**Kick-off: waterproof wheel hub joint motor**

An operator of wheel-legged inspection robots wants a driven wheel that bolts to the end of a leg as one unit, with its motor and drive electronics inside. They run the robots outdoors, rinse them off and pay for every repair. A worn wheel must come off on site with hand tools, and nobody should need a soldering iron to change the electronics.

**What it must do**
- Wheel diameter 192 mm.
- 10 Nm continuously at low speed, and 35 Nm for a tenth of a second.
- 10 m/s on level ground from a 48 V battery.
- The robot weighs 60 kg and stands on four wheels. A landing puts 600 N up through one tyre, with 300 N sideways at the ground.
- The robot balances on its wheels, so free play at the wheel stays below 0.5°.
- IP67, in mud, grit and puddles.
- No holding brake. The robot's emergency stop cuts the supply, and the wheel may then coast.

**What it must fit**
- The leg takes six M4 screws on an 86 mm circle, in pairs 11.25° either side of the top, the bottom and one side. The rest of the leg's bracket can be cut to suit.
- The leg is metal and carries heat away at about 2 K/W.
- Supply and CAN FD bus must pass on to the next joint.
- Overall width at most 80 mm, and mass at most 1.6 kg, since the leg has to swing it.

**How we will make it**

We expect 1,000 a year. It is a middle-priced product: cost matters, but a flooded or broken wheel costs this customer more. We are a small actuator maker with a machine shop. The budget covers a few moulds and simple dies, but no casting tools. Assembly is by hand at the bench.

## Design

## What the ground asks for

One wheel carries 60 × 9.81 / 4 = 147 N, and 600 N in a 4 g landing. The 300 N at the ground, 96 mm from the axis, adds a tilting moment of 28.8 Nm. At 10 m/s the wheel turns at 10 / 0.603 = 16.6 rev/s, or 995 rpm. I aim for 1,100 rpm.

Positions below are along the axis: z = 0 is the tyre's middle and +z points to the leg.

## Getting 35 Nm inside the wheel

| Choice | Alternative at the brief's limits | Taken |
|---|---|---|
| Drive | Direct, 100 mm gap, 20 mm long: 35 / (2π × 0.05² × 0.02) = 111 kPa of gap shear. At 40 mm long the shear halves, but a 15 mm thick ring of iron, copper and magnet weighs about 1.3 kg | Small motor and one gear stage |
| Ratio | 10:1 with the same 90-tooth ring: a 10-tooth sun, 3.75 mm at the root, sees 350 MPa in torsion | 6:1 |
| Motor | Rotor outside: more torque per amp, but the heat leaves through the thin hub round the gears | Stator outside, in the case's wall |
| Wheel bearings | Two side by side, 7 mm apart: 28.8 / 0.007 = 4.1 kN each | Two, 25 mm apart |
| Tyre | Solid: the 250 cm³ inside weighs about 0.27 kg in rubber and uses up the mass limit | Hollow, filled with foam |

The gear stage sits inside the motor's bore, and most of the actuator sinks into the dished rim; its flange and cover stay outside.

## A motor that heats the leg, not the gears

At 96% gear efficiency the peak asks 35 / (6 × 0.96) = 6.08 Nm of the motor. The gap's mean radius is 30.65 mm and the stack is 20.15 mm long, so the shear is 51 kPa. I accept that for 100 ms only.

The stack is 56 sheets of 0.35 mm, the thinnest we stock. Eighteen teeth face twenty magnets. At an estimated 0.055 Nm per ampere of crest current, 1.94 Nm takes 25 A rms. Copper loss is 3 × 25² × 0.0175 = 33 W cold, and about 44 W at 110 °C. The stack is bonded straight into the aluminium barrel, over a key rib.

The rotor's yoke clears the hub by 0.25 mm, while its band clears the stator by 0.4 mm. The hub therefore guides the rotor in before the magnets can touch.

## Six to one, with little play

The sun has 18 teeth, the three planets 36 and the ring 90, in module 0.5. Each planet pin carries 35 / (3 × 0.0135) = 864 N, or 432 N at each mesh. A cage holds the pins' far ends. From one end alone, bending would reach 864 × 5.55 / 12.3 = 390 MPa, and the planets would tilt.

Each mesh has 0.05 mm of backlash. With 0.01 mm at the pins, the carrier moves 0.06 mm at 13.5 mm radius, which is 0.25°.

The ring is pressed into aluminium, which lets go when hot. Twelve lobes carry its 29 Nm instead.

## Holding the wheel upright

The bearing centres lie at z = −6.1 and 19. The moment puts 28.8 / 0.0251 = 1.15 kN on each. With its share of the 600 N, the output bearing sees 1.6 kN against a static rating of 4.2 kN. The cage bearing sees 1.3 kN against 2.8 kN. The output bearing locates the wheel, and the other floats.

## One turning seal

A double-lip seal runs on a hardened 40 mm sleeve, at π × 0.04 × 18.3 = 2.3 m/s. A rubber wiper and a drained labyrinth rib on the rim keep grit off it. O-rings close most of the static joints; the sleeve is pressed on with sealant. A membrane vent stops a hot case from sucking in water as it cools.

## Tyre and rim

Each bead is bonded in a channel of the rim. Twelve ribs behind the dish tie the tyre's seat to its floor. Six M4 screws hold the wheel through steel sleeves, so the plastic does not creep under the clamp. If friction is ignored, each of three dowels carries 35 / (3 × 0.015) = 778 N, or 778 / (4 × 3) = 65 MPa on the rim's plastic. Whether warm, damp nylon bears that has to be worked out before release.

## Materials and processes

| Pieces | Material | Process and what it asks |
|---|---|---|
| Housing, cover, gland, cap | 6061 | Turned, milled or drilled as needed, anodised; no casting tool |
| Output carrier, planet cage | 7075 | Turned and drilled; the cage is also milled to three legs |
| Sun shaft, planets | 16MnCr5 | Hobbed, case-hardened, ground; the sun needs a neck for the hob |
| Ring gear | 42CrMo4 | Broached at 30 HRC; no later quench to distort it |
| Seal sleeve | Stainless 420 | Hardened and plunge-ground, so the track has no lead |
| Rotor bell, yoke | 6061, S235 | Turned; pressed together and bonded |
| Laminations | M270-35A | Compound die; bore and rim in one stroke |
| Rim | PA6-GF30 | Moulded, with two side jaws for the tyre's seat |
| Terminal block | PBT-GF30 | Moulded |
| Tyre, insert | Natural rubber, foam | Moulded; the tyre round a loose core |
| Dust ring, socket gasket, thermal pad | Nitrile, silicone, silicone | Cut from sheet |
| Driver board | FR4 | Six layers, etched and reflowed |
| Rim sleeves, plug bosses | Stainless 303 | Turned and knurled |

Bearings, lip seal, O-rings, pins, magnets, sockets and screws are bought.

## No loose wires

The driver board hangs in the cover. A thermal pad ties its transistors to a pedestal under the cooling grooves. Two sockets in parallel pass supply and bus on. If the supply is cut during braking, a clamp on the board absorbs the winding's energy. There is no holding brake, so the wheel then coasts.

The winding and its thermistor end in five rigid pins. The cover rides on its dowels for 8 mm, and the pins enter the board only in the last 3.8 mm. No wire crosses the turning joint.

## Building and mending it

The ring gear goes into the housing first. The gear stage is built and greased in the open, then pushed in from the wheel side, followed by gland and seals. The wound and tested stator, the rotor and the cover with its board go in from the leg side. The wheel goes on last.

Rim, tyre and insert are one spare part behind six screws. To change the board, the module comes off the leg and the cover's eight screws come out. Two jacking screws, reached with the wheel removed, push the cover off. The board then leaves with four screws.

## Check against the brief

| Target | Verdict |
|---|---|
| 192 mm wheel | Met |
| Width 80 mm | Met: 71 mm, from wheel screws to sockets |
| Mass 1.6 kg | To be weighed. Estimate 1.38 kg, against my own aim of 1,238 g; the excess is copper and iron for the rated torque |
| 10 Nm continuous | To be tested. 1.94 × 6 × 0.96 = 11.2 Nm, but 44 W through the leg's 2 K/W is 88 K, so in 20 °C air the winding would pass 108 °C even at low speed if all its heat left through the leg. How much its own path to the case adds, and how much the air round the case takes off, must be worked out first |
| 35 Nm for 0.1 s | To be tested; sized for exactly that, and not at top speed. It takes 6.08 / 0.055 = 111 A with no allowance for saturated iron; that, and the heat in transistors rated at 100 A, I must calculate before release |
| 10 m/s at 48 V | To be tested under load. The winding makes about 40 V there |
| Landing | Bearings hold with factors of 2.6 and 2.2; rim and tyre to be tested |
| Play below 0.5° | To be tested. 0.25° in the gears; if the wheel's screws lost their grip, the dowels' 0.09 mm of play in the rim would add 0.34°, and 0.59° misses the target. The screws' grip at 35 Nm is still to be calculated; if it falls short, the rim needs closer dowel holes |
| IP67 | To be tested |
| Leg screws, bus and supply passed on | Leg screws and bus: met. Supply: not met yet, since this wheel can draw 29 A of the socket contacts' 30 A, which limits what the next joint can take at the same time. Before release the operator must state the next joint's highest current, and this drive must cap its own at what that leaves of the 30 A, which costs torque at high speed. The 35 Nm and 10 m/s tests must run with that cap, which the model does not yet have |
| Wheel changed with hand tools, board without soldering | Met; a new board's encoder must be calibrated and the case leak-tested |
| 1,000 a year, middle price | Open: four moulds (rim, terminal block, tyre, insert), the lamination die and the ring's broach must be costed against the budget, and the whole unit against its price |

These weak spots stay open:
- Without a leg to cool it, the winding would pass 130 °C at rated torque, so the drive has to cut the current, at a limit still to be set from the thermistor. Iron loss adds heat at speed.
- The ring gear is softer than its planets, so its wear life needs a test; if it wears too fast, it must be nitrided.
- The sockets are sealed only while the harness plug is screwed on; a cap for rinsing without it has still to be drawn.
- The leg's bracket needs room for eight screw heads standing 2.5 mm proud, for four dowels standing 4.5 mm proud, and for the cover's raised middle. That is 78 mm across right down to the leg face, so a plain round opening takes it and leaves up to (86 − 4.3 − 78) / 2 = 1.85 mm of metal at the leg's 4.3 mm screw holes. A foot 80.4 mm across would leave only 0.65 mm there.

design.py (build123d, millimetres) builds the pieces and their assembly, and ends with product, the parts list, where each made piece names the folder of its shop programs. Its other words: bodies: what moves as one, the first standing still; joins: how the copies of a body hold; joints: a tree, each at 0 in the pose drawn; couples: gears, screws, belts and cables; rolls: how it runs on the floor; cables: drawn only; order: each copy with the way it comes from, and how far; show: about six seconds of the product at work; stands: false if it is held, hung or bolted down; mounted: what a wall, door or bench holds; along: threaded on before the wire is fixed; part_of: the larger machine; yearly: how many are made in a year; spec: the ratings, loads, sizes and flows of such a product; drives: what moves each axis. Part 1 of 2:

FILE: design.py
"""Waterproof wheel hub joint motor: 192 mm tyre, ring motor round a 6:1 planetary stage, and driver board."""

import math

from build123d import *


# Pieces on the wheel's axis share one frame: z is the axis and points to the cover,
# z = 0 is the tyre's middle plane, and y is up. Outlines are rows of (r, z) or (x, y);
# a third entry breaks that corner as on a drawing: "C0.5" a chamfer, "R2" a radius.

# Stations along the axis
OUTPUT_Z = -16.5
NOSE_Z = -11.3
BEARING_Z = -9.6
BARREL_Z = -5.3
WELL_Z = -3.3
FLOOR_Z = 0
STACK_Z = 1
HUB_TOP = 23.5
FLANGE_Z = 28
BOARD_Z = 32.5
HOUSING_TOP = 37
LEG_FACE = 40.5
CEILING_Z = 41
CROWN_TOP = 45

# Fits on the diameter
PRESS = 0.04
KNURL_PRESS = 0.08
SLIP = 0.04
GLUE = 0.06
OVERSIZE = 0.01  # an m6 dowel over its reamed hole, a k5 journal over its bearing

# Threads and screws: pitch, clearance hole, and the socket head's diameter and key
PITCH = {2.5: 0.45, 3: 0.5, 4: 0.7}
CLEARANCE = {2.5: 2.9, 3: 3.4, 4: 4.3}
HEAD = {2.5: (4.5, 2), 3: (5.5, 2.5)}
DRILL_POINT = 140
DOWEL_D, DOWEL_L, DOWEL_SINK = 4, 14, 6  # the cover's dowels stand through it and locate the leg too
LEG_THREAD, COVER_THREAD, GLAND_THREAD, BOARD_THREAD, OUTPUT_THREAD, CAGE_THREAD, CAP_THREAD = 6.5, 6, 5, 5.2, 7.9, 7, 3.5  # depths

# Tyre
TYRE_R, TYRE_W = 96, 44  # width
BLOCKS = 30
TREAD_FLOOR, SHOULDER_R = 91, 87
BEAD_R, BEAD_Z, LIP_R, LIP_Z = 75, 18.4, 78, 18.7
BEAD_T, BEAD_STRETCH, BEAD_NIP = 2.4, 0.75, 0.1  # the bead is 1% smaller than its seat, and thicker than its channel
SHOULDER_WIDTHS, MIDDLE_WIDTHS, TIE_W = (15.6, 11.4), (14.6, 13.2), 2  # at the root and at the top
TYRE_CAVITY = [(79.8, BEAD_Z - BEAD_T), (81, 20.2, "R1.5"), (88.3, 19, "R5"), (89.3, 0)]
TYRE_WALL = [(TREAD_FLOOR, 0), (90, 17.2, "R4"), (SHOULDER_R, 21.2), (86.8, TYRE_W / 2), (86, TYRE_W / 2), (85.8, 21.4),
             (82, TYRE_W / 2 + 0.3, "R12"), (LIP_R + 0.1, 20.5), (LIP_R + 0.1, LIP_Z)]
TYRE_BEAD = [(BEAD_R, BEAD_Z), (BEAD_R - BEAD_STRETCH, BEAD_Z), (BEAD_R - BEAD_STRETCH, BEAD_Z - BEAD_T)]
SHOULDER_BLOCK = [(SHOULDER_R - 0.5, 21.7), (93.8, 18.8), (95.2, 14.5), (95.5, 7.5), (89, 7), (88.6, 16.5)]
MIDDLE_BLOCK = [(TREAD_FLOOR - 1, 5.3), (TYRE_R, 4.8)]
TIE_BAR = [(TREAD_FLOOR - 1.5, 13), (95, 4.5)]

# Rim
RIM_FACE, DISH_R = 20.7, 58
RIM_HUB_Z, RIM_HUB_R = -21, 22
RIM_BORE, RIM_RIBS, RIB_TIP, RIB_ROOT, RIB_FILLET = 73, 12, 1.1, 1.8, 0.6
HUMP_R, HUMP_Z = 76, BEAD_Z - BEAD_T + BEAD_NIP
LABYRINTH_R, LABYRINTH_TOP, DRAINS, DRAIN_W = 35, -9.5, 3, 5
SLEEVE_D, WASHER_T = 7, 0.8

# Leg face: six M4 holes, eight cover screws and four dowels on one circle
FLANGE_R, LEG_R, CROWN_R = 47, 43, 39
COVER_SCREWS = [22.5 + 45 * k for k in range(8)]
LEG_HOLES = [side + turn for side in (90, 180, 270) for turn in (-11.25, 11.25)]
LEG_DOWELS = [33, 125, 235, 327]  # the cover goes over them one way round only
DOWEL_SLIP_D, MOUTH_D = 4.05, 4.8
TABS, TAB_W, JACK_R = [90, 270], 9, 43.5
LUGS, LUG_R = 8, 47.7
WIDE_NOTCH = [(48, -7.2), (44, -4.4, "R1.5"), (44, 4.4, "R1.5"), (48, 7.2)]
SMALL_NOTCHES, NOTCH_D, NOTCH_R = [10, 147, 213, 350], 5, 47.6
EARS, EAR_D, EAR_R, EAR_DEPTH = [56, 147, 214, 305], 8, 40.5, 0.5
SPOT_D, SPOT_DEPTH = 6.2, 0.5
ARC_R, ARC_W, ARC_HALF, ARC_DEPTH = 40.8, 2.5, 15, 1

# Cooling grooves. A step is (first groove, last groove, from x, to x, depth)
GROOVES, GROOVE_W, GROOVE_PITCH, GROOVE_Y, GROOVE_END, GROOVE_DEPTH = 18, 2, 2.9, 15.6, 36.3, 2.4
GROOVE_STEPS = [(0, 5, -16, 2, 2.7), (0, 11, 1, 25.5, 3), (12, 15, 13, 25.5, 3), (9, 11, -28, -18, 4.5), (16, 17, -8, -3, 4.5)]
STEP_CORNER = 0.5  # the cutter's radius in the steps' corners
VENT_AT, VENT_D, BREATHER = (-5.5, GROOVE_Y - 16 * GROOVE_PITCH), 1.5, (7, 0.2)  # in the floor of a deep step

# Sockets, their gasket and the plug's bosses
SOCKET_W, SOCKET_H, SOCKET_Y, SOCKET_TOP, SOCKET_FLOOR, SOCKET_WALL = 15, 13.6, 26, 47, 40, 0.9
POWER_PITCH, SIGNAL_PITCH = 6, 7
PLINTH, PLINTH_GROOVE, WINDOW_PLAY, WINDOW_WALL, WINDOW_LEAD = (31, 15, 4), (1.1, 37.2, 39.2), 0.1, 1.25, 0.5  # the groove's depth and walls
BOSS_X, BOSS_D, BOSS_SHANK, BOSS_SINK = 19.5, 6, 5, 3.6
GASKET_T, GASKET_Z, GASKET_EAR = 1.5, 43.8, 5.8
GASKET_BODY = [(15, -8.7, "R3"), (21, -3), (19, 4), (12.5, 9.8, "R4")]

# Housing
BORE_R, BARREL_R, NOSE_R, LUG_Z, LUG_TOP = 40, 41.7, 34, 18, 27.5
SEAT_R, SEAT_TOP, LEDGE_R = 39.95, 31.5, 38.4
KEY_D, KEY_H, KEY_ROOT = 4, 0.8, 5.2
HUB_R, HUB_FOOT_R, HUB_FOOT_TOP, HUB_GROOVE = 26, 28.2, 0.3, (20.3, 24.7, 17.4)  # the groove's two walls and its floor
DOME_R, DOME_Z = 23.3, 15.6
KEEPER_R, KEEPER_PLAY = 17.7, 0.3  # a lip over the floating cage bearing, so that it cannot walk out
GLAND_SCREW_R, GLAND_SCREWS = 30.5, [30 + 60 * k for k in range(6)]
FACE_SEAL_R, FACE_GROOVE_W, FACE_GROOVE_DEPTH = 27.5, 1.5, 0.7

# Gears
MODULE, PRESSURE_ANGLE, BACKLASH = 0.5, 20, 0.025
SUN_TEETH, PLANET_TEETH, RING_TEETH = 18, 36, 90
RATIO = 1 + RING_TEETH / SUN_TEETH
PLANET_R, PLANETS = MODULE * (SUN_TEETH + PLANET_TEETH) / 2, [0, 120, 240]
PLANET_W, THRUST_T, GEAR_W, END_PLAY = 10, 0.5, 11, 0.1
PIN_D, PIN_L, PIN_SINK, PIN_PRESS, PIN_SLIP = 5, 19.8, 6, 0.02, 0.01
NEEDLE_T, NEEDLE_PLAY = 1.5, 0.01  # an h5 pin in a G6 raceway
RACEWAY_D = PIN_D + 2 * NEEDLE_T + NEEDLE_PLAY
RING_R, RING_COLLAR_R = 24.65, 24.8
LOBES, LOBE_R, LOBE_TIP_R, LOBE_FLOOR, LOBE_PLAY = 12, 1.6, 25.9, -0.6, 0.2  # the ring's keys, and their pockets in the hub

# Bearings (bore, outside, width) and seals
# The wheel runs in two ball bearings 25 apart: a landing puts 1.6 kN on a C0 of 4.2, and 1.3 kN on a C0 of 2.8
OUTPUT_BEARING, CAGE_BEARING, FRONT_BEARING, REAR_BEARING = (40, 52, 7), (25, 37, 7), (6, 15, 5), (10, 19, 5)
CAGE_BEARING_Z, FRONT_Z, REAR_Z = 15.5, -9, 17.5
LIP_SEAL, SEAL_Z, WIPER = (40, 47, 4), -14.6, (39.6, 54, 1)
SEAL_SLEEVE_BORE, SEAL_SLEEVE_LIP = 37, 0.7
GLAND_GAP, GLAND_CBORE = 0.1, (5, 1.4)

# Carrier and cage. The output face has six M4 and three dowels on a 30 mm circle, and a 20 mm pilot
OUTPUT_R, OUTPUT_HOLES, OUTPUT_DOWEL_L, OUTPUT_DOWEL_SINK = 15, [30 + 60 * k for k in range(6)], 8, 5
PILOT_D, PILOT_Z, CAP_D = 20, -18.5, 16
CAGE_R, CAGE_TOP, CAGE_TIP_Z, CAGE_SHOULDER_R, CAGE_POCKET_R, CAGE_WINDOW_R = 21.5, 15, -1, 13.8, 11, 12
CAGE_SCREW_R, CAGE_SCREWS, CAGE_SEAT, CAGE_CBORE = 17, [60, 180, 300], 6, 6
WAVE_H = 1

# Motor. The stator is bonded in the barrel, which cools it; the rotor runs between it and the gear stage
SLOTS, POLES = 18, 20
MOTOR_NM, MOTOR_PEAK_NM, EFFICIENCY = 1.94, 6.08, 0.96  # 0.055 N m for each ampere at the crest
SHEETS, SHEET_T, SHEET_BOND = 56, 0.35, 0.01
STACK_L = SHEETS * (SHEET_T + SHEET_BOND) - SHEET_BOND
STACK_TOP = STACK_Z + STACK_L
STATOR_BORE_R, SLOT_R, TOOTH_W, SHOE_X, SHOE_W, COAT_T = 30.9, 37.9, 4, 31.8, 7.6, 0.2
COIL_X, COIL_L, COIL_T = 32.05, 5.2, 3.25  # four nested layers of 6, 5, 6 and 5 wires, 0.86 over the enamel, take 5.16 x 3.1
COIL_TOP = STACK_TOP + COAT_T + COIL_T
LINK_R, LINK_T, LINK_GAP = (32.2, 37.2), 1.2, 9
AIR_GAP, MAGNET_T, MAGNET_W, MAGNET_L, BAND_T = 0.5, 1.8, 8, 20, 0.1
MAGNET_R = STATOR_BORE_R - AIR_GAP
YOKE_BORE_R, YOKE_R, YOKE_LIP_R, YOKE_TOP = HUB_R + 0.25, MAGNET_R - MAGNET_T, 27.5, 24
SHAFT_NECK_D, SHAFT_FLANGE_D, SHAFT_FLANGE_Z, SHAFT_TOP = 7.6, 21, 23, 26
BELL_R, BELL_Z, BELL_TOP, BELL_HUB_TOP, BELL_BOSS_TOP = 29.6, 24.2, 26, 28, 30.4
BELL_SCREW_R, BELL_SCREWS = 8, [45, 135, 225, 315]
BELL_PINS, BELL_PIN_D, BELL_PIN_L, BELL_PIN_SLIP_D = [0, 180], 2.5, 6, 2.55
BELL_PIN_TIGHT_D = 2.49  # reamed under size, so that every m6 dowel is tight in the shaft's flange
BELL_WINDOW_R, BELL_WINDOW_D, BELL_WINDOWS = 20, 11, 8
SENSE_MAGNET = (6, 2.5)

# Driver board and what it touches
BOARD_R, BOARD_T, POCKET_R, POCKET_CORNER = 36.9, 1.6, 37.3, 1.7
BOARD_TOP = BOARD_Z + BOARD_T
BOARD_SCREW_R, BOARD_SCREWS, BOARD_HOLE, BOARD_BOSS_D = 33.3, [32, 148, 230, 310], 2.7, 6
FET_X, FET_Y, FET_SIZE = (16.2, 25), (8.4, 0, -8.4), (6, 5, 1)
PAD_X, PAD_SIZE, PAD_SQUEEZE = sum(FET_X) / 2, (15, 22, 1), 0.2
LEAD_PLAY, LEAD_TAIL = 0.2, 0.8

# The stator's terminals. The cover rides on its dowels for 8 mm, and the pins enter the board in the last 3.8
TERMINAL_R, PHASE_ANGLES, SENSOR_ANGLES = 33.4, [11.5, 0, -11.5], [-20.5, -25]
PHASE_PIN, SENSOR_PIN = (4, 2.8, 4.8, 1.9), (1, 1.4, 1.6, 0.6)  # diameters of pin, tail, receptacle and lead
PHASE_PIN_TOP, SENSOR_PIN_TOP, TAIL_Z, CUP_DEPTH = 36, 34.7, 27.2, 2.5
TERMINALS = [(angle, PHASE_PIN) for angle in PHASE_ANGLES] + [(angle, SENSOR_PIN) for angle in SENSOR_ANGLES]
RECEPTACLE_L, RECEPTACLE_PLAY, COLLAR = 4, 0.1, (0.5, 0.3)
BLOCK_ARC, BLOCK_PLAY, BLOCK_STRAIN, BLOCK_TOP = (-29, 19), 0.05, 0.01, BOARD_Z - 0.6
SHELF_R, SHELF_Z, SHELF_TOP = 31.1, 29, 31.4
THERMISTOR, THERMISTOR_ANGLE = (2, 3.6, LINK_T), sum(SENSOR_ANGLES) / 2


# ---------------------------------------------------------------- outlines and cutters

def polar(r, angle):
    return r * math.cos(math.radians(angle)), r * math.sin(math.radians(angle))


def circle_of(r, angles):
    return [polar(r, a) for a in angles]


def mirrored(half):
    """A half outline and its image in z = 0."""
    return half + [(p[0], -p[1], *p[2:]) for p in reversed(half) if p[1]]


def broken(points):
    """A closed outline with its corners broken: (x, y, radius of the arc that ends there, positive if anticlockwise)."""
    out = []
    for k, (x, y, *mark) in enumerate(points):
        if not mark:
            out.append((x, y, 0))
            continue
        here, size = Vector(x, y), float(mark[0][1:])
        back, on = ((Vector(*points[i % len(points)][:2]) - here).normalized() for i in (k - 1, k + 1))
        rounded = mark[0][0] == "R"
        leg = size / math.tan(math.radians(back.get_angle(on)) / 2) if rounded else size
        a, b = here + back * leg, here + on * leg
        out += [(a.X, a.Y, 0), (b.X, b.Y, math.copysign(size, on.cross(back).Z) if rounded else 0)]
    return out


def outline(points, plane=Plane.XY):
    path = broken(points)
    with BuildSketch(plane) as sketch:
        with BuildLine():
            for (x0, y0, _), (x1, y1, radius) in zip(path[-1:] + path, path):
                if radius:
                    RadiusArc((x0, y0), (x1, y1), -radius)
                else:
                    Line((x0, y0), (x1, y1))
        make_face()
    return sketch.sketch


def section(points):
    """A half section to revolve about z."""
    return outline(points, Plane.XZ)


def ring(bore, outside, z0, z1):
    return section([(bore / 2, z0), (outside / 2, z0), (outside / 2, z1), (bore / 2, z1)])


def level(z):
    return Plane.XY.offset(z)


def sector(first, last):
    """A wedge between two angles that reaches beyond the case."""
    return outline([(0, 0), polar(2 * FLANGE_R, first), polar(2 * FLANGE_R, last)])


def drill_depth(size, thread):
    return thread + 1.6 * PITCH[size]


def blind(steps, z, way):
    """The cutter of a blind hole from z along way: (diameter, depth) steps and the drill's point."""
    points, reached = [(0, z)], 0
    for d, depth in steps:
        points += [(d / 2, z + way * reached), (d / 2, z + way * depth)]
        reached = depth
    points.append((0, z + way * (reached + d / 2 / math.tan(math.radians(DRILL_POINT / 2)))))
    with BuildPart() as hole:
        revolve(section(points), Axis.Z)
    return hole.part


def tapped(size, thread, z, way):
    return blind([(size, thread), (size - PITCH[size], drill_depth(size, thread))], z, way)


def reamed(d, depth, z, way):
    return blind([(d, depth), (d - 0.2, depth + 0.6)], z, way)


def flank(teeth, radii, thickness):
    """Points (radius, half angle) up the involute of a tooth of that pitch thickness."""
    pitch_r = MODULE * teeth / 2
    base = pitch_r * math.cos(math.radians(PRESSURE_ANGLE))
    involute = lambda r: math.tan(math.acos(min(base / r, 1))) - math.acos(min(base / r, 1))
    return [(r, math.degrees(thickness / 2 / pitch_r + involute(pitch_r) - involute(r))) for r in radii]


def toothed(teeth, inner, outer, thickness, turn=0):
    """An involute wheel between two radii, with a tooth on +x before it is turned."""
    foot = max(inner, MODULE * teeth / 2 * math.cos(math.radians(PRESSURE_ANGLE)))
    side = flank(teeth, (foot, (foot + outer) / 2, outer), thickness)
    with BuildSketch() as wheel:
        with BuildLine():
            for k in range(teeth):
                at, step, root = turn + 360 * k / teeth, 360 / teeth, side[0][1]
                for way in (-1, 1):
                    ThreePointArc(*[polar(r, at + way * half) for r, half in side])
                    if foot > inner:
                        Line(polar(inner, at + way * root), polar(foot, at + way * root))
                Line(polar(outer, at - side[2][1]), polar(outer, at + side[2][1]))
                Line(polar(inner, at + root), polar(inner, at + step - root))
        make_face()
    return wheel.sketch


def spur(teeth):
    return toothed(teeth, MODULE * (teeth / 2 - 1.25), MODULE * (teeth / 2 + 1), math.pi * MODULE / 2 - BACKLASH)


# The ring's tooth spaces, as a wheel: inner and outer radius, pitch thickness, turn
RING_SPACES = (MODULE * (RING_TEETH / 2 - 1), MODULE * (RING_TEETH / 2 + 1.25), math.pi * MODULE / 2 + BACKLASH, 180 / RING_TEETH)


# ---------------------------------------------------------------- the wheel

def tread_row(profile, widths, first):
    """One block of that section, tapered from root to top, at each pitch round the tyre."""
    root, top = (w / 2 for w in widths)
    with BuildPart() as block:
        revolve(section(profile), Axis.Z)
        extrude(outline([(SHOULDER_R - 1, -root), (TYRE_R, -top), (TYRE_R + 1, 0), (TYRE_R, top), (SHOULDER_R - 1, root)]),
                amount=TYRE_W, both=True, mode=Mode.INTERSECT)
    return [block.part.rotate(Axis.Z, first + 360 * k / BLOCKS) for k in range(BLOCKS)]


def make_tyre():
    half = TYRE_WALL + TYRE_BEAD + TYRE_CAVITY
    far_shoulder = [(r, -z) for r, z in SHOULDER_BLOCK]  # as the near one
    with BuildPart() as tyre:
        revolve(section(mirrored(half)), Axis.Z)
        add(tread_row(SHOULDER_BLOCK, SHOULDER_WIDTHS, 0) + tread_row(far_shoulder, SHOULDER_WIDTHS, 0))
        add(tread_row(mirrored(MIDDLE_BLOCK), MIDDLE_WIDTHS, 180 / BLOCKS))
        add(tread_row(mirrored(TIE_BAR), (TIE_W, TIE_W), 180 / BLOCKS))
    return tyre.part


def make_tyre_insert():
    # A firm foam ring that fills the tyre and carries its load
    with BuildPart() as insert:
        revolve(section(mirrored([(BEAD_R, HUMP_Z - 3.2), (HUMP_R, HUMP_Z - 1.2), (HUMP_R, BEAD_Z - BEAD_T), *TYRE_CAVITY])), Axis.Z)
    return insert.part


RIM_FRONT = [(LIP_R, RIM_FACE, "R1"), (DISH_R, RIM_FACE, "R4"), (53.5, -2, "R16"), (40, OUTPUT_Z, "R6")]
RIM_LABYRINTH = [(LABYRINTH_R + 1.8, OUTPUT_Z), (LABYRINTH_R + 1.5, LABYRINTH_TOP), (LABYRINTH_R + 0.2, LABYRINTH_TOP), (LABYRINTH_R, OUTPUT_Z)]
RIM_PILOT = [(PILOT_D / 2 + 0.05, OUTPUT_Z, "C0.4"), (PILOT_D / 2 + 0.05, PILOT_Z - 0.15), (0, PILOT_Z - 0.15)]
RIM_BACK = [(0, RIM_HUB_Z), (RIM_HUB_R, RIM_HUB_Z), (RIM_HUB_R + 5, OUTPUT_Z - 3.2), (41, OUTPUT_Z - 2.6, "R8.5"), (55.6, -3, "R18.3"),
            (DISH_R + 1.9, BEAD_Z, "R1.5"), (RIM_BORE, BEAD_Z, "R0.8"), (RIM_BORE + 0.4, -RIM_FACE, "R0.8"), (LIP_R, -RIM_FACE, "R1")]
BEAD_CHANNEL = [(BEAD_R, HUMP_Z - 3), (HUMP_R, HUMP_Z - 1), (HUMP_R, HUMP_Z - 0.1), (BEAD_R, HUMP_Z), (BEAD_R, BEAD_Z), (LIP_R + 0.04, LIP_Z)]
RIM_SEAT = [(r, -z) for r, z in reversed(BEAD_CHANNEL)] + BEAD_CHANNEL
RIM_RIB = [(38, -BEAD_Z), (RIM_BORE + 1, -BEAD_Z), (RIM_BORE + 1, BEAD_Z + 0.5), (DISH_R + 1, BEAD_Z + 0.5), (55.2, 0.6), (50.5, -7.2), (42, OUTPUT_Z + 0.5)]


def make_rim():
    # The tyre is stretched over the far lip, and each bead is bonded in a channel between lip and hump
    with BuildPart() as rim:
        revolve(section(RIM_FRONT + RIM_LABYRINTH + RIM_PILOT + RIM_BACK + RIM_SEAT), Axis.Z)
        # Ribs behind the face tie the tyre's seat to the dish, right down to its floor
        with BuildPart(mode=Mode.PRIVATE) as web:
            extrude(section(RIM_RIB), amount=1, both=True)
            extrude(outline([(-RIB_TIP / 2, -BEAD_Z), (RIB_TIP / 2, -BEAD_Z), (RIB_ROOT / 2, RIM_FACE), (-RIB_ROOT / 2, RIM_FACE)], Plane.YZ),
                    amount=LIP_R, mode=Mode.INTERSECT)
        with PolarLocations(0, RIM_RIBS):
            add(web.part)
        flanks = rim.faces().filter_by(GeomType.PLANE).filter_by(Axis.Z, reverse=True)
        fillet([root for side in flanks for root in side.edges().sort_by(Axis.Z)[1:]], RIB_FILLET)
        # Gaps in the labyrinth's rib fling water and grit out
        with BuildSketch(level(OUTPUT_Z)):
            with PolarLocations(LABYRINTH_R + 0.8, DRAINS):
                Rectangle(2.6, DRAIN_W)
        extrude(amount=LABYRINTH_TOP - OUTPUT_Z, taper=-1, mode=Mode.SUBTRACT)
        # Seats of the sleeves, and of the dowels, which a shoulder keeps in
        with BuildSketch(level(RIM_HUB_Z)):
            with Locations(circle_of(OUTPUT_R, OUTPUT_HOLES)):
                Circle(SLEEVE_D / 2)
            with Locations(circle_of(OUTPUT_R, PLANETS)):
                Circle(DOWEL_D / 2 - 1)
        extrude(amount=OUTPUT_Z - RIM_HUB_Z, mode=Mode.SUBTRACT)
        with BuildSketch(level(OUTPUT_Z)):
            with Locations(circle_of(OUTPUT_R, PLANETS)):
                Circle(DOWEL_D / 2 + 0.05)
        extrude(amount=OUTPUT_DOWEL_SINK - OUTPUT_DOWEL_L - 0.2, mode=Mode.SUBTRACT)
    return rim.part


SLEEVE_L = OUTPUT_Z - RIM_HUB_Z
SLEEVE = [(CLEARANCE[4] / 2, 0), (SLEEVE_D / 2 + 0.04, 0, "C0.3"), (SLEEVE_D / 2 + 0.04, SLEEVE_L, "C0.3"), (CLEARANCE[4] / 2, SLEEVE_L)]


def make_rim_sleeve():
    # Knurled, and takes the screw's clamp load off the plastic
    with BuildPart() as sleeve:
        revolve(section(SLEEVE), Axis.Z)
    return sleeve.part


# ---------------------------------------------------------------- the case

OUTPUT_SEAT_R, CAGE_SEAT_R, BEARING_TOP = OUTPUT_BEARING[1] / 2, CAGE_BEARING[1] / 2, BEARING_Z + OUTPUT_BEARING[2]
HOUSING_OUTSIDE = [(NOSE_R, NOSE_Z, "C0.3"), (NOSE_R, BARREL_Z), (BARREL_R, BARREL_Z, "C0.5"), (BARREL_R, LUG_Z), (LUG_R, LUG_Z, "C0.3"), (LUG_R, LUG_TOP)]
HOUSING_FLANGE = [(FLANGE_R, LUG_TOP), (FLANGE_R, HOUSING_TOP, "C0.3")]
HOUSING_MOUTH = [(BORE_R + 0.4, HOUSING_TOP), (BORE_R, HOUSING_TOP - 1), (BORE_R, SEAT_TOP), (LEDGE_R, SEAT_TOP)]
HOUSING_WELL = [(LEDGE_R, WELL_Z), (HUB_FOOT_R, WELL_Z), (HUB_FOOT_R, HUB_FOOT_TOP), (HUB_R, HUB_FOOT_TOP), (HUB_R, HUB_TOP, "C0.3")]
KEEPER_Z = CAGE_BEARING_Z + CAGE_BEARING[2] + KEEPER_PLAY
HOUSING_DOME = [(KEEPER_R, HUB_TOP), (KEEPER_R, KEEPER_Z), (CAGE_SEAT_R, KEEPER_Z), (CAGE_SEAT_R, DOME_Z, "C0.4"), (DOME_R, DOME_Z), (DOME_R, GEAR_W)]
HOUSING_RING_SEAT = [(RING_R, GEAR_W), (RING_R, FLOOR_Z + 0.5), (RING_COLLAR_R, FLOOR_Z), (RING_COLLAR_R, BEARING_TOP, "C0.2")]
HOUSING_BEARING_SEAT = [(OUTPUT_SEAT_R, BEARING_TOP), (OUTPUT_SEAT_R, NOSE_Z, "C0.3")]
LUG_CORNER, TAB_RELIEF = 4.2, (46.4, 6.2, 3.4)  # the relief's place along and across a tab, and its diameter


def lug_plan():
    """The barrel with its lugs, seen along the axis."""
    with BuildSketch() as plan:
        Circle(BARREL_R)
        with PolarLocations(FLANGE_R - 2, LUGS):
            Rectangle(12, TAB_W)
        roots = plan.edges().filter_by(GeomType.LINE).vertices().filter_by(lambda v: math.hypot(v.X, v.Y) < FLANGE_R)
        fillet(roots, LUG_CORNER)
    return plan.sketch


def seat_plan(play=0):
    """The stator's seat with its key rib on +x, or the outline of what lies in it with that play."""
    with BuildSketch() as plan:
        Circle(SEAT_R - play)
        with Locations((SEAT_R - KEY_H + KEY_D / 2, 0)):
            Circle(KEY_D / 2 + play, mode=Mode.SUBTRACT)
        fillet(plan.vertices().filter_by(lambda v: abs(v.Y) > 1), KEY_ROOT - play)
    return plan.sketch


def lobe_plan(grow=0):
    """The ring gear's seat in the hub with its pockets, or the lobed collar, which stands that much further out."""
    with BuildSketch() as plan:
        Circle(RING_COLLAR_R + grow)
        with PolarLocations(LOBE_TIP_R - LOBE_R + grow, LOBES):
            Circle(LOBE_R)
        fillet(plan.vertices().filter_by(lambda v: math.hypot(v.X, v.Y) < (RING_COLLAR_R + LOBE_TIP_R) / 2), LOBE_R)
    return plan.sketch


def flange_notches():
    """Notches in the housing's flange, and reliefs beside its two tabs."""
    with BuildSketch() as notches:
        with Locations(circle_of(NOTCH_R, SMALL_NOTCHES)):
            Circle(NOTCH_D / 2)
        with PolarLocations(0, 2, TABS[0]):
            with Locations([(TAB_RELIEF[0] + 1, way * TAB_RELIEF[1]) for way in (-1, 1)]):
                SlotCenterToCenter(2, TAB_RELIEF[2])
    return notches.sketch


def make_housing():
    # The hub is a closed dome: with the sealed bearings it keeps the gears' grease from motor and board
    with BuildPart() as housing:
        revolve(section(HOUSING_OUTSIDE + HOUSING_FLANGE + HOUSING_MOUTH + HOUSING_WELL + HOUSING_DOME + HOUSING_RING_SEAT + HOUSING_BEARING_SEAT), Axis.Z)
        with BuildSketch(level(LUG_Z)):
            Circle(FLANGE_R + 10)
            add(lug_plan(), mode=Mode.SUBTRACT)
        extrude(amount=FLANGE_Z - LUG_Z, mode=Mode.SUBTRACT)
        extrude(level(FLANGE_Z) * flange_notches(), amount=HOUSING_TOP - FLANGE_Z, mode=Mode.SUBTRACT)
        # The stator's seat over its ledge, and a groove that lightens the dome
        with BuildSketch(level(STACK_Z)):
            add(seat_plan())
            Circle(HUB_FOOT_R, mode=Mode.SUBTRACT)
        extrude(amount=SEAT_TOP - STACK_Z, mode=Mode.SUBTRACT)
        revolve(ring(2 * HUB_GROOVE[0], 2 * HUB_GROOVE[1], HUB_GROOVE[2], HUB_TOP), Axis.Z, mode=Mode.SUBTRACT)
        # Pockets for the ring gear's lobes, behind the output bearing's shoulder
        extrude(level(BEARING_TOP) * lobe_plan(), amount=LOBE_FLOOR - BEARING_TOP, dir=(0, 0, 1), mode=Mode.SUBTRACT)
        # Groove of the gland's O-ring
        revolve(ring(2 * FACE_SEAL_R - FACE_GROOVE_W, 2 * FACE_SEAL_R + FACE_GROOVE_W, NOSE_Z, NOSE_Z + FACE_GROOVE_DEPTH), Axis.Z, mode=Mode.SUBTRACT)
        with Locations(circle_of(GLAND_SCREW_R, GLAND_SCREWS)):
            add(tapped(2.5, GLAND_THREAD, NOSE_Z, 1), mode=Mode.SUBTRACT)
        with Locations(circle_of(LEG_R, COVER_SCREWS)):
            add(tapped(3, COVER_THREAD, HOUSING_TOP, -1), mode=Mode.SUBTRACT)
        with Locations(circle_of(LEG_R, LEG_HOLES)):
            add(tapped(4, LEG_THREAD, HOUSING_TOP, -1), mode=Mode.SUBTRACT)
        with Locations(circle_of(LEG_R, LEG_DOWELS)):
            add(reamed(DOWEL_D, DOWEL_SINK, HOUSING_TOP, -1), mode=Mode.SUBTRACT)
        # Jacking screws in the tabs push the cover off its seal and pins, with the wheel off
        with Locations(circle_of(JACK_R, TABS)):
            add(blind([(CLEARANCE[3], FLANGE_Z - LUG_Z), (3, HOUSING_TOP - LUG_Z)], LUG_Z, 1), mode=Mode.SUBTRACT)
    return housing.part


SPIGOT_R, COVER_GROOVE = BORE_R - 0.04, (38.85, BOARD_Z + 1.1, BOARD_Z + 3.2)  # the O-ring groove's floor and its two walls
COVER_OUTSIDE = [(0, CROWN_TOP), (CROWN_R, CROWN_TOP, "C0.4"), (CROWN_R, LEG_FACE), (FLANGE_R, LEG_FACE, "C0.3")]
COVER_SPIGOT = [(FLANGE_R, HOUSING_TOP, "C0.3"), (SPIGOT_R, HOUSING_TOP), (SPIGOT_R, COVER_GROOVE[2]), (COVER_GROOVE[0], COVER_GROOVE[2]),
                (COVER_GROOVE[0], COVER_GROOVE[1]), (SPIGOT_R, COVER_GROOVE[1]), (SPIGOT_R, BOARD_Z, "C0.4")]
COVER_INSIDE = [(POCKET_R + 0.1, BOARD_Z, "C0.3"), (POCKET_R + 0.1, BOARD_TOP), (0, BOARD_TOP)]
PEDESTAL_Z = BOARD_TOP + FET_SIZE[2] + PAD_SIZE[2] - PAD_SQUEEZE
BOSS_PAD_Z, STEP_PAD_Z, BOSS_PAD_REACH = 38, 39, 4
STEP_PADS = [[(-40, -18.3), (-16.5, -18.3, "R1"), (-16.5, -8.3, "R1"), (-40, -8.3)],  # close the two deep groups of grooves
             [(-9.5, -40), (-1.5, -40), (-1.5, -26.8, "R1"), (-9.5, -26.8, "R1")]]
WINDOW_X, WINDOW_Y = PLINTH[0] / 2 + WINDOW_PLAY + WINDOW_WALL, SOCKET_Y - PLINTH[1] / 2 - WINDOW_PLAY - WINDOW_WALL
WINDOW_COLLAR = [(WINDOW_X, WINDOW_Y, "R2.5"), (WINDOW_X, BORE_R)]
BOSS_PAD = [WINDOW_COLLAR[0], (WINDOW_X, SOCKET_Y - BOSS_PAD_REACH, f"R{POCKET_CORNER}"), (BOSS_X + BOSS_PAD_REACH, SOCKET_Y - BOSS_PAD_REACH, "R2"),
            (BOSS_X + BOSS_PAD_REACH, BORE_R)]


def groove_spans():
    """Each cooling groove: its y, and the x of its ends' centres."""
    rows = [GROOVE_Y - k * GROOVE_PITCH for k in range(GROOVES)]
    return [(y, math.sqrt(GROOVE_END**2 - y**2)) for y in rows]


def both_sides(half):
    """An outline from its right half."""
    return outline(half + [(-p[0], *p[1:]) for p in reversed(half)])


def socket_plan(width, grow=0):
    x, y = width / 2 + grow, SOCKET_H / 2 + grow
    return both_sides([(x, -y, "C1.5"), (x, y, "C3")])


def plinth_plan(grow=0):
    with BuildSketch() as plan:
        RectangleRounded(PLINTH[0] + 2 * grow, PLINTH[1] + 2 * grow, PLINTH[2] + grow)
    return plan.sketch


def gasket_plan():
    with BuildSketch() as plan:
        add(both_sides(GASKET_BODY))
        SlotCenterToCenter(2 * BOSS_X, 2 * GASKET_EAR)
    return plan.sketch


def cover_pocket(z):
    """The room over the board at height z, round the bosses and pads that reach down so far."""
    with BuildSketch(level(z)) as room:
        Circle(POCKET_R)
        for angle in BOARD_SCREWS:
            with PolarLocations(BOARD_SCREW_R + 3, 1, angle):
                SlotCenterToCenter(6, BOARD_BOSS_D, mode=Mode.SUBTRACT)
        if z >= PEDESTAL_Z:
            add(both_sides(BOSS_PAD if z >= BOSS_PAD_Z else WINDOW_COLLAR), mode=Mode.SUBTRACT)
        if z >= STEP_PAD_Z:
            for pad in STEP_PADS:
                add(outline(pad), mode=Mode.SUBTRACT)
        fillet([v for v in room.sketch_local.vertices() if abs(math.hypot(v.X, v.Y) - POCKET_R) < 0.01 and abs(v.Y) > 1], POCKET_CORNER)
        if z >= PEDESTAL_Z:
            with Locations((PAD_X, 0)):
                RectangleRounded(PAD_SIZE[0] + 0.5, PAD_SIZE[1] + 0.5, 1, mode=Mode.SUBTRACT)
    return room.sketch


def make_cover():
    with BuildPart() as cover:
        revolve(section(COVER_OUTSIDE + COVER_SPIGOT + COVER_INSIDE), Axis.Z)
        # Room for the board's parts, with a pedestal over the transistors and a collar round the sockets
        floors = [BOARD_TOP, PEDESTAL_Z, BOSS_PAD_Z, STEP_PAD_Z, CEILING_Z]
        for z0, z1 in zip(floors, floors[1:]):
            extrude(cover_pocket(z0), amount=z1 - z0, dir=(0, 0, 1), mode=Mode.SUBTRACT)
        with Locations(circle_of(BOARD_SCREW_R, BOARD_SCREWS)):
            add(tapped(2.5, BOARD_THREAD, BOARD_TOP, 1), mode=Mode.SUBTRACT)
        # Cooling grooves and their stepped floors
        with BuildSketch(level(CROWN_TOP)):
            for y, x in groove_spans():
                with Locations((0, y)):
                    SlotCenterToCenter(2 * x, GROOVE_W)
        extrude(amount=-GROOVE_DEPTH, mode=Mode.SUBTRACT)
        for first, last, x0, x1, depth in GROOVE_STEPS:
            with BuildSketch(level(CROWN_TOP)):
                for y, x in groove_spans()[first:last + 1]:
                    with Locations(((x0 + min(x1, x)) / 2, y)):
                        RectangleRounded(min(x1, x) - x0, GROOVE_W, STEP_CORNER)
            extrude(amount=-depth, mode=Mode.SUBTRACT)
        with Locations((*VENT_AT, CROWN_TOP)):
            Hole(VENT_D / 2, CROWN_TOP - STEP_PAD_Z)
        # Gasket recess, socket window and the seats of the plug's bosses
        with BuildSketch(level(GASKET_Z)):
            with Locations((0, SOCKET_Y)):
                add(gasket_plan())
        extrude(amount=CROWN_TOP - GASKET_Z, mode=Mode.SUBTRACT)
        for grow, depth, taper in ((WINDOW_PLAY, GASKET_Z - PEDESTAL_Z, 0), (WINDOW_PLAY + WINDOW_LEAD, WINDOW_LEAD, 45)):
            with BuildSketch(level(PEDESTAL_Z)):
                with Locations((0, SOCKET_Y)):
                    add(plinth_plan(grow))
            extrude(amount=depth, taper=taper, mode=Mode.SUBTRACT)
        with Locations((-BOSS_X, SOCKET_Y), (BOSS_X, SOCKET_Y)):
            add(reamed(BOSS_SHANK, BOSS_SINK, GASKET_Z, -1), mode=Mode.SUBTRACT)
        # The flange: notches, four shallow ears, the arc beside the crown, and holes
        with BuildSketch(level(HOUSING_TOP)):
            with PolarLocations(0, 2, TABS[0]):
                add(outline(WIDE_NOTCH))
            with Locations(circle_of(NOTCH_R, SMALL_NOTCHES)):
                Circle(NOTCH_D / 2)
        extrude(amount=LEG_FACE - HOUSING_TOP, mode=Mode.SUBTRACT)
        with BuildSketch(level(LEG_FACE - EAR_DEPTH)):
            with Locations(circle_of(EAR_R, EARS)):
                Circle(EAR_D / 2)
            Circle(CROWN_R, mode=Mode.SUBTRACT)
        extrude(amount=EAR_DEPTH, mode=Mode.SUBTRACT)
        with BuildSketch(level(LEG_FACE - ARC_DEPTH)):
            SlotArc(CenterArc((0, 0), ARC_R, -ARC_HALF, 2 * ARC_HALF, mode=Mode.PRIVATE), ARC_W)
        extrude(amount=ARC_DEPTH, mode=Mode.SUBTRACT)
        with BuildSketch(level(LEG_FACE - SPOT_DEPTH)):
            with Locations(circle_of(LEG_R, COVER_SCREWS)):
                Circle(SPOT_D / 2)
        extrude(amount=SPOT_DEPTH, mode=Mode.SUBTRACT)
        with Locations(level(LEG_FACE)):
            with Locations(circle_of(LEG_R, COVER_SCREWS)):
                Hole(CLEARANCE[3] / 2, LEG_FACE - HOUSING_TOP)
            with Locations(circle_of(LEG_R, LEG_HOLES)):
                CounterSinkHole(CLEARANCE[4] / 2, MOUTH_D / 2, LEG_FACE - HOUSING_TOP, 90)
            with Locations(circle_of(LEG_R, LEG_DOWELS)):
                CounterSinkHole(DOWEL_SLIP_D / 2, MOUTH_D / 2, LEG_FACE - HOUSING_TOP, 90)
        with Locations([Pos(x, y, HOUSING_TOP) * Rot(X=180) for x, y in circle_of(LEG_R, LEG_DOWELS)]):
            CounterSinkHole(DOWEL_SLIP_D / 2, MOUTH_D / 2, LEG_FACE - HOUSING_TOP, 90)
    return cover.part


BOSS_L = CROWN_TOP - GASKET_Z
PLUG_BOSS = [(1.5, BOSS_L), (BOSS_D / 2, BOSS_L, "C0.4"), (BOSS_D / 2, 0), ((BOSS_SHANK + PRESS) / 2, 0), ((BOSS_SHANK + PRESS) / 2, 0.2 - BOSS_SINK, "C0.3"), (1.5, 0.2 - BOSS_SINK)]


def make_plug_boss():
    # M3 for the screws of the harness plug, which covers both sockets; flush with the crown, it stops the gasket's squeeze. The shank is knurled
    with BuildPart() as boss:
        revolve(section(PLUG_BOSS), Axis.Z)
    return boss.part


def make_socket_gasket():
    # Stands a fifth proud of its recess, for the harness plug's flange to squeeze
    with BuildPart() as gasket:
        with BuildSketch():
            add(gasket_plan())
            add(socket_plan(2 * SOCKET_W), mode=Mode.SUBTRACT)
            with GridLocations(2 * BOSS_X, 0, 2, 1):
                Circle(BOSS_D / 2, mode=Mode.SUBTRACT)
        extrude(amount=GASKET_T)
    return gasket.part


GLAND_TOP, SEAL_TOP, GLAND_PILOT_R = NOSE_Z - GLAND_GAP, SEAL_Z + LIP_SEAL[2], OUTPUT_SEAT_R - SLIP / 2
GLAND_FRONT = [(LIP_SEAL[1] / 2, SEAL_Z, "C0.4"), (NOSE_R, SEAL_Z, "C0.3")]
GLAND_BACK = [(NOSE_R, GLAND_TOP), (GLAND_PILOT_R, GLAND_TOP), (GLAND_PILOT_R, BEARING_Z, "C0.2")]
GLAND_RELIEF = [(24.5, BEARING_Z), (24.2, BEARING_Z - 0.3), (22.4, BEARING_Z - 0.3)]
GLAND_BORE = [(22.4, SEAL_TOP), (LIP_SEAL[1] / 2, SEAL_TOP)]


def make_gland():
    # Bears on the output bearing's outer ring alone, with a gap to the housing, and carries the lip seal
    with BuildPart() as gland:
        revolve(section(GLAND_FRONT + GLAND_BACK + GLAND_RELIEF + GLAND_BORE), Axis.Z)
        with Locations([Pos(x, y, SEAL_Z) * Rot(X=180) for x, y in circle_of(GLAND_SCREW_R, GLAND_SCREWS)]):
            CounterBoreHole(CLEARANCE[2.5] / 2, GLAND_CBORE[0] / 2, GLAND_CBORE[1])
    return gland.part


def make_dust_ring():
    # A rubber wiper that hugs the sleeve and keeps grit off the lip seal, with grease between the two
    with BuildPart() as wiper:
        revolve(ring(WIPER[0], WIPER[1], 0, WIPER[2]), Axis.Z)
    return wiper.part


# ---------------------------------------------------------------- the gear stage

FRONT_TOP, REAR_TOP = FRONT_Z + FRONT_BEARING[2], REAR_Z + REAR_BEARING[2]
JOURNAL_R, CARRIER_STEP_R = OUTPUT_BEARING[0] / 2, (SEAL_SLEEVE_BORE + PRESS) / 2
CARRIER_FACE = [((PILOT_D - SLIP) / 2, PILOT_Z, "C0.4"), ((PILOT_D - SLIP) / 2, OUTPUT_Z), (CARRIER_STEP_R, OUTPUT_Z, "C0.3")]
CARRIER_SEAT = [(CARRIER_STEP_R, BEARING_Z + 0.3), (JOURNAL_R, BEARING_Z + 0.3, "C0.3"), (JOURNAL_R, BEARING_TOP), (CAGE_R, BEARING_TOP)]
CARRIER_REGISTER = [(CAGE_R, CAGE_TIP_Z - 0.2), (JOURNAL_R, CAGE_TIP_Z - 0.2), (JOURNAL_R, FLOOR_Z, "C0.3")]
CARRIER_BORE = [(5.75, FLOOR_Z), (5.75, FRONT_TOP), (FRONT_BEARING[1] / 2, FRONT_TOP), (FRONT_BEARING[1] / 2, FRONT_Z - 0.5),
                (CAP_D / 2, FRONT_Z - 1.5), (CAP_D / 2, PILOT_Z + 1), (CAP_D / 2 + 0.4, PILOT_Z)]


def make_output_carrier():
    with BuildPart() as carrier:
        revolve(section(CARRIER_FACE + CARRIER_SEAT + CARRIER_REGISTER + CARRIER_BORE), Axis.Z)
        with Locations(circle_of(OUTPUT_R, OUTPUT_HOLES)):
            add(tapped(4, OUTPUT_THREAD, OUTPUT_Z, 1), mode=Mode.SUBTRACT)
        with Locations(circle_of(OUTPUT_R, PLANETS)):
            add(reamed(DOWEL_D, OUTPUT_DOWEL_SINK, OUTPUT_Z, 1), mode=Mode.SUBTRACT)
        with Locations(circle_of(PLANET_R, PLANETS)):
            add(blind([(PIN_D - PIN_PRESS, PIN_SINK), (PIN_D - 0.2, PIN_SINK + 0.6)], FLOOR_Z, -1), mode=Mode.SUBTRACT)
        with Locations(circle_of(CAGE_SCREW_R, CAGE_SCREWS)):
            add(tapped(3, CAGE_THREAD, FLOOR_Z, -1), mode=Mode.SUBTRACT)
    return carrier.part


SEAL_SLEEVE = [(SEAL_SLEEVE_BORE / 2, OUTPUT_Z), (LIP_SEAL[0] / 2, OUTPUT_Z, "C0.5"), (LIP_SEAL[0] / 2, BEARING_Z - SEAL_SLEEVE_LIP),
               (CAGE_R, BEARING_Z - SEAL_SLEEVE_LIP), (CAGE_R, BEARING_Z), (SEAL_SLEEVE_BORE / 2, BEARING_Z, "C0.3")]


def make_seal_sleeve():
    # The lip seal's hardened, plunge-ground track. It is pressed home on the bearing's inner ring with sealant, and the rim backs it
    with BuildPart() as sleeve:
        revolve(section(SEAL_SLEEVE), Axis.Z)
    return sleeve.part


CAGE_Z, CAGE_HUB_R = GEAR_W + END_PLAY, (CAGE_BEARING[0] + OVERSIZE) / 2
PIN_SEAT = PIN_L - PIN_SINK - CAGE_Z + 0.2
PIN_REAMED = PIN_SEAT - 0.55
CAGE_OUTSIDE = [(CAGE_R, CAGE_TIP_Z), (CAGE_R, CAGE_TOP, "C0.4"), (CAGE_SHOULDER_R, CAGE_TOP), (CAGE_SHOULDER_R, CAGE_BEARING_Z), (CAGE_HUB_R, CAGE_BEARING_Z),
                (CAGE_HUB_R, REAR_TOP - 0.2, "C0.4")]
CAGE_SEAT_BORE = [(REAR_BEARING[1] / 2, REAR_TOP - 0.2, "C0.3"), (REAR_BEARING[1] / 2, REAR_Z - WAVE_H), (7, REAR_Z - WAVE_H)]
CAGE_LEGS = [(7, CAGE_Z), (CAGE_WINDOW_R, CAGE_Z), (CAGE_WINDOW_R, FLOOR_Z), (JOURNAL_R + SLIP / 2, FLOOR_Z), (JOURNAL_R + SLIP / 2, CAGE_TIP_Z, "C0.3")]


def make_planet_cage():
    # Its three legs centre on the carrier, and its hub carries the wheel's second bearing
    with BuildPart() as cage:
        revolve(section(CAGE_OUTSIDE + CAGE_SEAT_BORE + CAGE_LEGS), Axis.Z)
        with BuildSketch(level(CAGE_TIP_Z)):
            with Locations(circle_of(PLANET_R, PLANETS)):
                Circle(CAGE_POCKET_R)
            with PolarLocations(PLANET_R + CAGE_POCKET_R / 2, len(PLANETS), PLANETS[0]):
                Rectangle(CAGE_POCKET_R, 2 * CAGE_POCKET_R)
        extrude(amount=CAGE_Z - CAGE_TIP_Z, mode=Mode.SUBTRACT)
        # The pins' seats are blind, so that the pins cannot walk out
        for d, depth in ((PIN_D + PIN_SLIP, PIN_REAMED), (PIN_D - 0.2, PIN_SEAT)):
            with BuildSketch(level(CAGE_Z)):
                with Locations(circle_of(PLANET_R, PLANETS)):
                    Circle(d / 2)
            extrude(amount=depth, mode=Mode.SUBTRACT)
        with Locations(level(CAGE_TOP)):
            with Locations(circle_of(CAGE_SCREW_R, CAGE_SCREWS)):
                CounterBoreHole(CLEARANCE[3] / 2, CAGE_CBORE / 2, CAGE_TOP - CAGE_SEAT, CAGE_TOP)
    return cage.part


CAP_R, CAP_GROOVE, CAP_POCKET = (CAP_D - 0.06) / 2, (6.85, PILOT_Z + 2.4, PILOT_Z + 4.5), (6, FRONT_Z - 2.5)
CAP_OUTSIDE = [(CAP_R, PILOT_Z, "C0.3"), (CAP_R, CAP_GROOVE[1]), (CAP_GROOVE[0], CAP_GROOVE[1]), (CAP_GROOVE[0], CAP_GROOVE[2]), (CAP_R, CAP_GROOVE[2]),
               (CAP_R, FRONT_Z - 3), (FRONT_BEARING[1] / 2 - 0.2, FRONT_Z - 1.5), (FRONT_BEARING[1] / 2 - 0.2, FRONT_Z - 0.05)]
CAP_INSIDE = [(CAP_POCKET[0], FRONT_Z - 0.05), CAP_POCKET, (0, CAP_POCKET[1]), (0, PILOT_Z)]


def make_carrier_cap():
    # Seals the carrier's bore and backs the front bearing; an M3 screw draws it out
    with BuildPart() as cap:
        revolve(section(CAP_OUTSIDE + CAP_INSIDE), Axis.Z)
        add(tapped(3, CAP_THREAD, PILOT_Z, 1), mode=Mode.SUBTRACT)
    return cap.part


SUN_TIP_R, CLIP_GROOVE = MODULE * (SUN_TEETH / 2 + 0.9), (5.7, 0.8)  # short tips, for the rear bearing to pass
REAR_JOURNAL_R = (REAR_BEARING[0] + OVERSIZE) / 2
SHAFT_END, SHAFT_PILOT_R = FRONT_Z - 2, (SHAFT_FLANGE_D - SLIP) / 2
SUN_SHAFT = [(0, SHAFT_END), (FRONT_BEARING[0] / 2, SHAFT_END, "C0.3"), (FRONT_BEARING[0] / 2, FRONT_Z - CLIP_GROOVE[1]), (CLIP_GROOVE[0] / 2, FRONT_Z - CLIP_GROOVE[1]),
             (CLIP_GROOVE[0] / 2, FRONT_Z), (FRONT_BEARING[0] / 2, FRONT_Z), (FRONT_BEARING[0] / 2, FRONT_TOP), (SHAFT_NECK_D / 2, FRONT_TOP), (SHAFT_NECK_D / 2, FLOOR_Z),
             (SUN_TIP_R, FLOOR_Z, "C0.3"), (SUN_TIP_R, GEAR_W), (SHAFT_NECK_D / 2, GEAR_W, "R1"), (SHAFT_NECK_D / 2, REAR_Z, "R1"), (REAR_JOURNAL_R, REAR_Z, "C0.15"),
             (REAR_JOURNAL_R, REAR_TOP), (6.2, REAR_TOP), (6.2, SHAFT_FLANGE_Z), (SHAFT_PILOT_R, SHAFT_FLANGE_Z), (SHAFT_PILOT_R, SHAFT_TOP, "C0.3"), (0, SHAFT_TOP)]

def make_sun_shaft():
    # The neck behind the teeth lets the hob run out
    with BuildPart() as shaft:
        revolve(section(SUN_SHAFT), Axis.Z)
        with BuildSketch(level(FLOOR_Z)):
            Circle(SUN_TIP_R + 1)
            add(spur(SUN_TEETH), mode=Mode.SUBTRACT)
        extrude(amount=GEAR_W, mode=Mode.SUBTRACT)
        with Locations(circle_of(BELL_SCREW_R, BELL_SCREWS)):
            Hole(2.5 / 2)
        with Locations(circle_of(BELL_SCREW_R, BELL_PINS)):
            Hole(BELL_PIN_TIGHT_D / 2)
    return shaft.part


def make_planet():
    with BuildPart() as planet:
        extrude(spur(PLANET_TEETH), amount=PLANET_W, dir=(0, 0, 1))
        Hole(RACEWAY_D / 2)
        chamfer(planet.edges().filter_by(GeomType.CIRCLE).filter_by(lambda e: e.is_closed), 0.3)
    return planet.part


RING_Z, RING_PILOT_R, RING_LOBE_R, LOBE_TOP = BEARING_TOP + END_PLAY, RING_R - SLIP / 2, LOBE_TIP_R + PRESS / 2, LOBE_FLOOR - LOBE_PLAY
RING_OUTSIDE = [(RING_LOBE_R, RING_Z), (RING_LOBE_R, LOBE_TOP, "C0.4"), (RING_PILOT_R, LOBE_TOP), (RING_PILOT_R, GEAR_W, "C0.3")]
RING_INSIDE = [(RING_SPACES[0], GEAR_W), (RING_SPACES[0], THRUST_T), (DOME_R, THRUST_T + RING_SPACES[0] - DOME_R), (DOME_R, RING_Z)]


def make_ring_gear():
    # The collar is pressed into the hub and keyed by its lobes, hot or cold, so the toothed part is not squeezed and can give to share the load. The cone leads the planets in
    with BuildPart() as gear:
        revolve(section(RING_OUTSIDE + RING_INSIDE), Axis.Z)
        with BuildSketch(level(RING_Z)):
            Circle(RING_LOBE_R + 1)
            add(lobe_plan(PRESS / 2), mode=Mode.SUBTRACT)
        extrude(amount=LOBE_TOP - RING_Z, mode=Mode.SUBTRACT)
        extrude(level(RING_Z) * toothed(RING_TEETH, *RING_SPACES), amount=GEAR_W - RING_Z, dir=(0, 0, 1), mode=Mode.SUBTRACT)
    return gear.part


# ---------------------------------------------------------------- the motor

def teeth_plan(grow=0):
    """The stator's teeth with their shoes, or with a coat of that thickness toward the slots."""
    with BuildSketch() as teeth:
        with PolarLocations((SHOE_X + SLOT_R) / 2, SLOTS):
            Rectangle(SLOT_R - SHOE_X + 1, TOOTH_W + 2 * grow)
        with PolarLocations(SHOE_X + grow - 1, SLOTS):
            Rectangle(2, SHOE_W)
    return teeth.sketch


def lamination_bore():
    """The rotor's room and the slots."""
    with BuildSketch() as bore:
        Circle(SLOT_R)
        add(teeth_plan(), mode=Mode.SUBTRACT)
        Circle(STATOR_BORE_R)
        fillet(bore.vertices().filter_by(lambda v: math.hypot(v.X, v.Y) > SHOE_X and abs(v.Y) > 1), 0.3)
    return bore.sketch


def make_lamination():
    # The sheets are bonded into a stack by their varnish; the notch behind a tooth lies over the housing's key rib
    with BuildPart() as sheet:
        with BuildSketch():
            add(seat_plan(GLUE / 2))
            add(lamination_bore(), mode=Mode.SUBTRACT)
        extrude(amount=SHEET_T)
    return sheet.part


def make_stack_coat():
    # Lines the slots and covers the ends of the teeth, between steel and wire
    with BuildPart() as coat:
        with BuildSketch(level(STACK_Z - COAT_T)):
            Circle(SLOT_R)
            Circle(SLOT_R - COAT_T, mode=Mode.SUBTRACT)
            add(teeth_plan(COAT_T))
            Circle(SLOT_R, mode=Mode.INTERSECT)
            RegularPolygon(SHOE_X, SLOTS, major_radius=False, rotation=180 / SLOTS, mode=Mode.SUBTRACT)
        extrude(amount=STACK_L + 2 * COAT_T)
        with BuildSketch(level(STACK_Z)):
            Circle(SEAT_R)
            add(lamination_bore(), mode=Mode.SUBTRACT)
        extrude(amount=STACK_L, mode=Mode.SUBTRACT)
    return coat.part


def make_winding():
    # Eleven turns of two 0.8 mm wires on each tooth, in star, with two paths of three coils a phase: 0.0175 ohm
    # The ring is the laced bundle of links between the coils; the thermistor lies on a coil in its gap
    with BuildPart() as winding:
        with BuildPart(mode=Mode.PRIVATE) as coil:
            with BuildSketch(Plane.YZ.offset(COIL_X)):
                with Locations((0, STACK_Z + STACK_L / 2)):
                    RectangleRounded(TOOTH_W + 2 * (COAT_T + COIL_T), STACK_L + 2 * (COAT_T + COIL_T), COIL_T)
                    Rectangle(TOOTH_W + 2 * COAT_T, STACK_L + 2 * COAT_T, mode=Mode.SUBTRACT)
            extrude(amount=COIL_L)
        with PolarLocations(0, SLOTS):
            add(coil.part)
        links = ring(2 * LINK_R[0], 2 * LINK_R[1], COIL_TOP - 0.3, COIL_TOP + LINK_T)
        revolve(links.rotate(Axis.Z, THERMISTOR_ANGLE + LINK_GAP / 2), Axis.Z, 360 - LINK_GAP)
    return winding.part


MAGNET_TOP, YOKE_KNURL_R = STACK_Z + MAGNET_L, YOKE_LIP_R + KNURL_PRESS / 2
YOKE = [(YOKE_BORE_R, STACK_Z, "C0.3"), (YOKE_R, STACK_Z), (YOKE_R, MAGNET_TOP), (YOKE_KNURL_R, MAGNET_TOP), (YOKE_KNURL_R, YOKE_TOP, "C0.3"), (YOKE_BORE_R, YOKE_TOP)]


def make_rotor_yoke():
    # Its bore runs closer to the hub than the magnets to the stator, and so guides the rotor in; its lip is knurled, pressed and bonded
    with BuildPart() as yoke:
        revolve(section(YOKE), Axis.Z)
    return yoke.part


BELL_OUTSIDE = [(0, BELL_BOSS_TOP - SENSE_MAGNET[1]), (SENSE_MAGNET[0] / 2 + GLUE / 2, BELL_BOSS_TOP - SENSE_MAGNET[1]), (SENSE_MAGNET[0] / 2 + GLUE / 2, BELL_BOSS_TOP),
                (4.5, BELL_BOSS_TOP, "C0.3"), (4.5, BELL_HUB_TOP), (11.5, BELL_HUB_TOP), (14, BELL_TOP), (BELL_R, BELL_TOP, "C0.3")]
BELL_SKIRT = [(BELL_R, MAGNET_TOP), (YOKE_LIP_R, MAGNET_TOP, "C0.3")]
BELL_INSIDE = [(YOKE_LIP_R, BELL_Z), (SHAFT_FLANGE_D / 2, BELL_Z, "C0.3"), (SHAFT_FLANGE_D / 2, SHAFT_TOP), (0, SHAFT_TOP)]


def make_rotor_bell():
    # The skirt carries the yoke and stops the magnets; the boss holds the encoder's magnet clear of steel; a gripper takes it by the windows
    with BuildPart() as bell:
        revolve(section(BELL_OUTSIDE + BELL_SKIRT + BELL_INSIDE), Axis.Z)
        with Locations(circle_of(BELL_SCREW_R, BELL_SCREWS)):
            Hole(CLEARANCE[2.5] / 2)
        with Locations(circle_of(BELL_SCREW_R, BELL_PINS)):
            Hole(BELL_PIN_SLIP_D / 2)
        with PolarLocations(BELL_WINDOW_R, BELL_WINDOWS):
            Hole(BELL_WINDOW_D / 2)
    return bell.part


def make_magnet():
    with BuildPart() as magnet:
        with BuildSketch():
            Circle(MAGNET_R)
            Circle(YOKE_R + GLUE / 2, mode=Mode.SUBTRACT)
            with Locations((YOKE_R, 0)):
                Rectangle(10, MAGNET_W, mode=Mode.INTERSECT)
        extrude(amount=MAGNET_L)
    return magnet.part


# ---------------------------------------------------------------- the electrics

# The socket's contacts: (x, y, diameter), power then signal
CONTACTS = [(way * POWER_PITCH / 2, 0, 2.6) for way in (-1, 1)] + [(0, way * SIGNAL_PITCH / 2, 0.8) for way in (-1, 1)]
SOCKETS = [(way * SOCKET_W / 2, SOCKET_Y) for way in (-1, 1)]


def make_driver_board():
    with BuildPart() as board:
        with BuildSketch():
            Circle(BOARD_R)
            with Locations(circle_of(BOARD_SCREW_R, BOARD_SCREWS)):
                Circle(BOARD_HOLE / 2, mode=Mode.SUBTRACT)
            for u, v, d in CONTACTS:
                with Locations([(x + u, y + v) for x, y in SOCKETS]):
                    Circle((d + LEAD_PLAY) / 2, mode=Mode.SUBTRACT)
            for angle, (_, _, body, _) in TERMINALS:
                with Locations(polar(TERMINAL_R, angle)):
                    Circle((body + RECEPTACLE_PLAY) / 2, mode=Mode.SUBTRACT)
        extrude(amount=BOARD_T)
    return board.part


def block(length, width, height):
    with BuildPart() as body:
        Box(length, width, height, align=(Align.CENTER, Align.CENTER, Align.MIN))
    return body.part


def make_thermal_pad():
    return block(*PAD_SIZE)
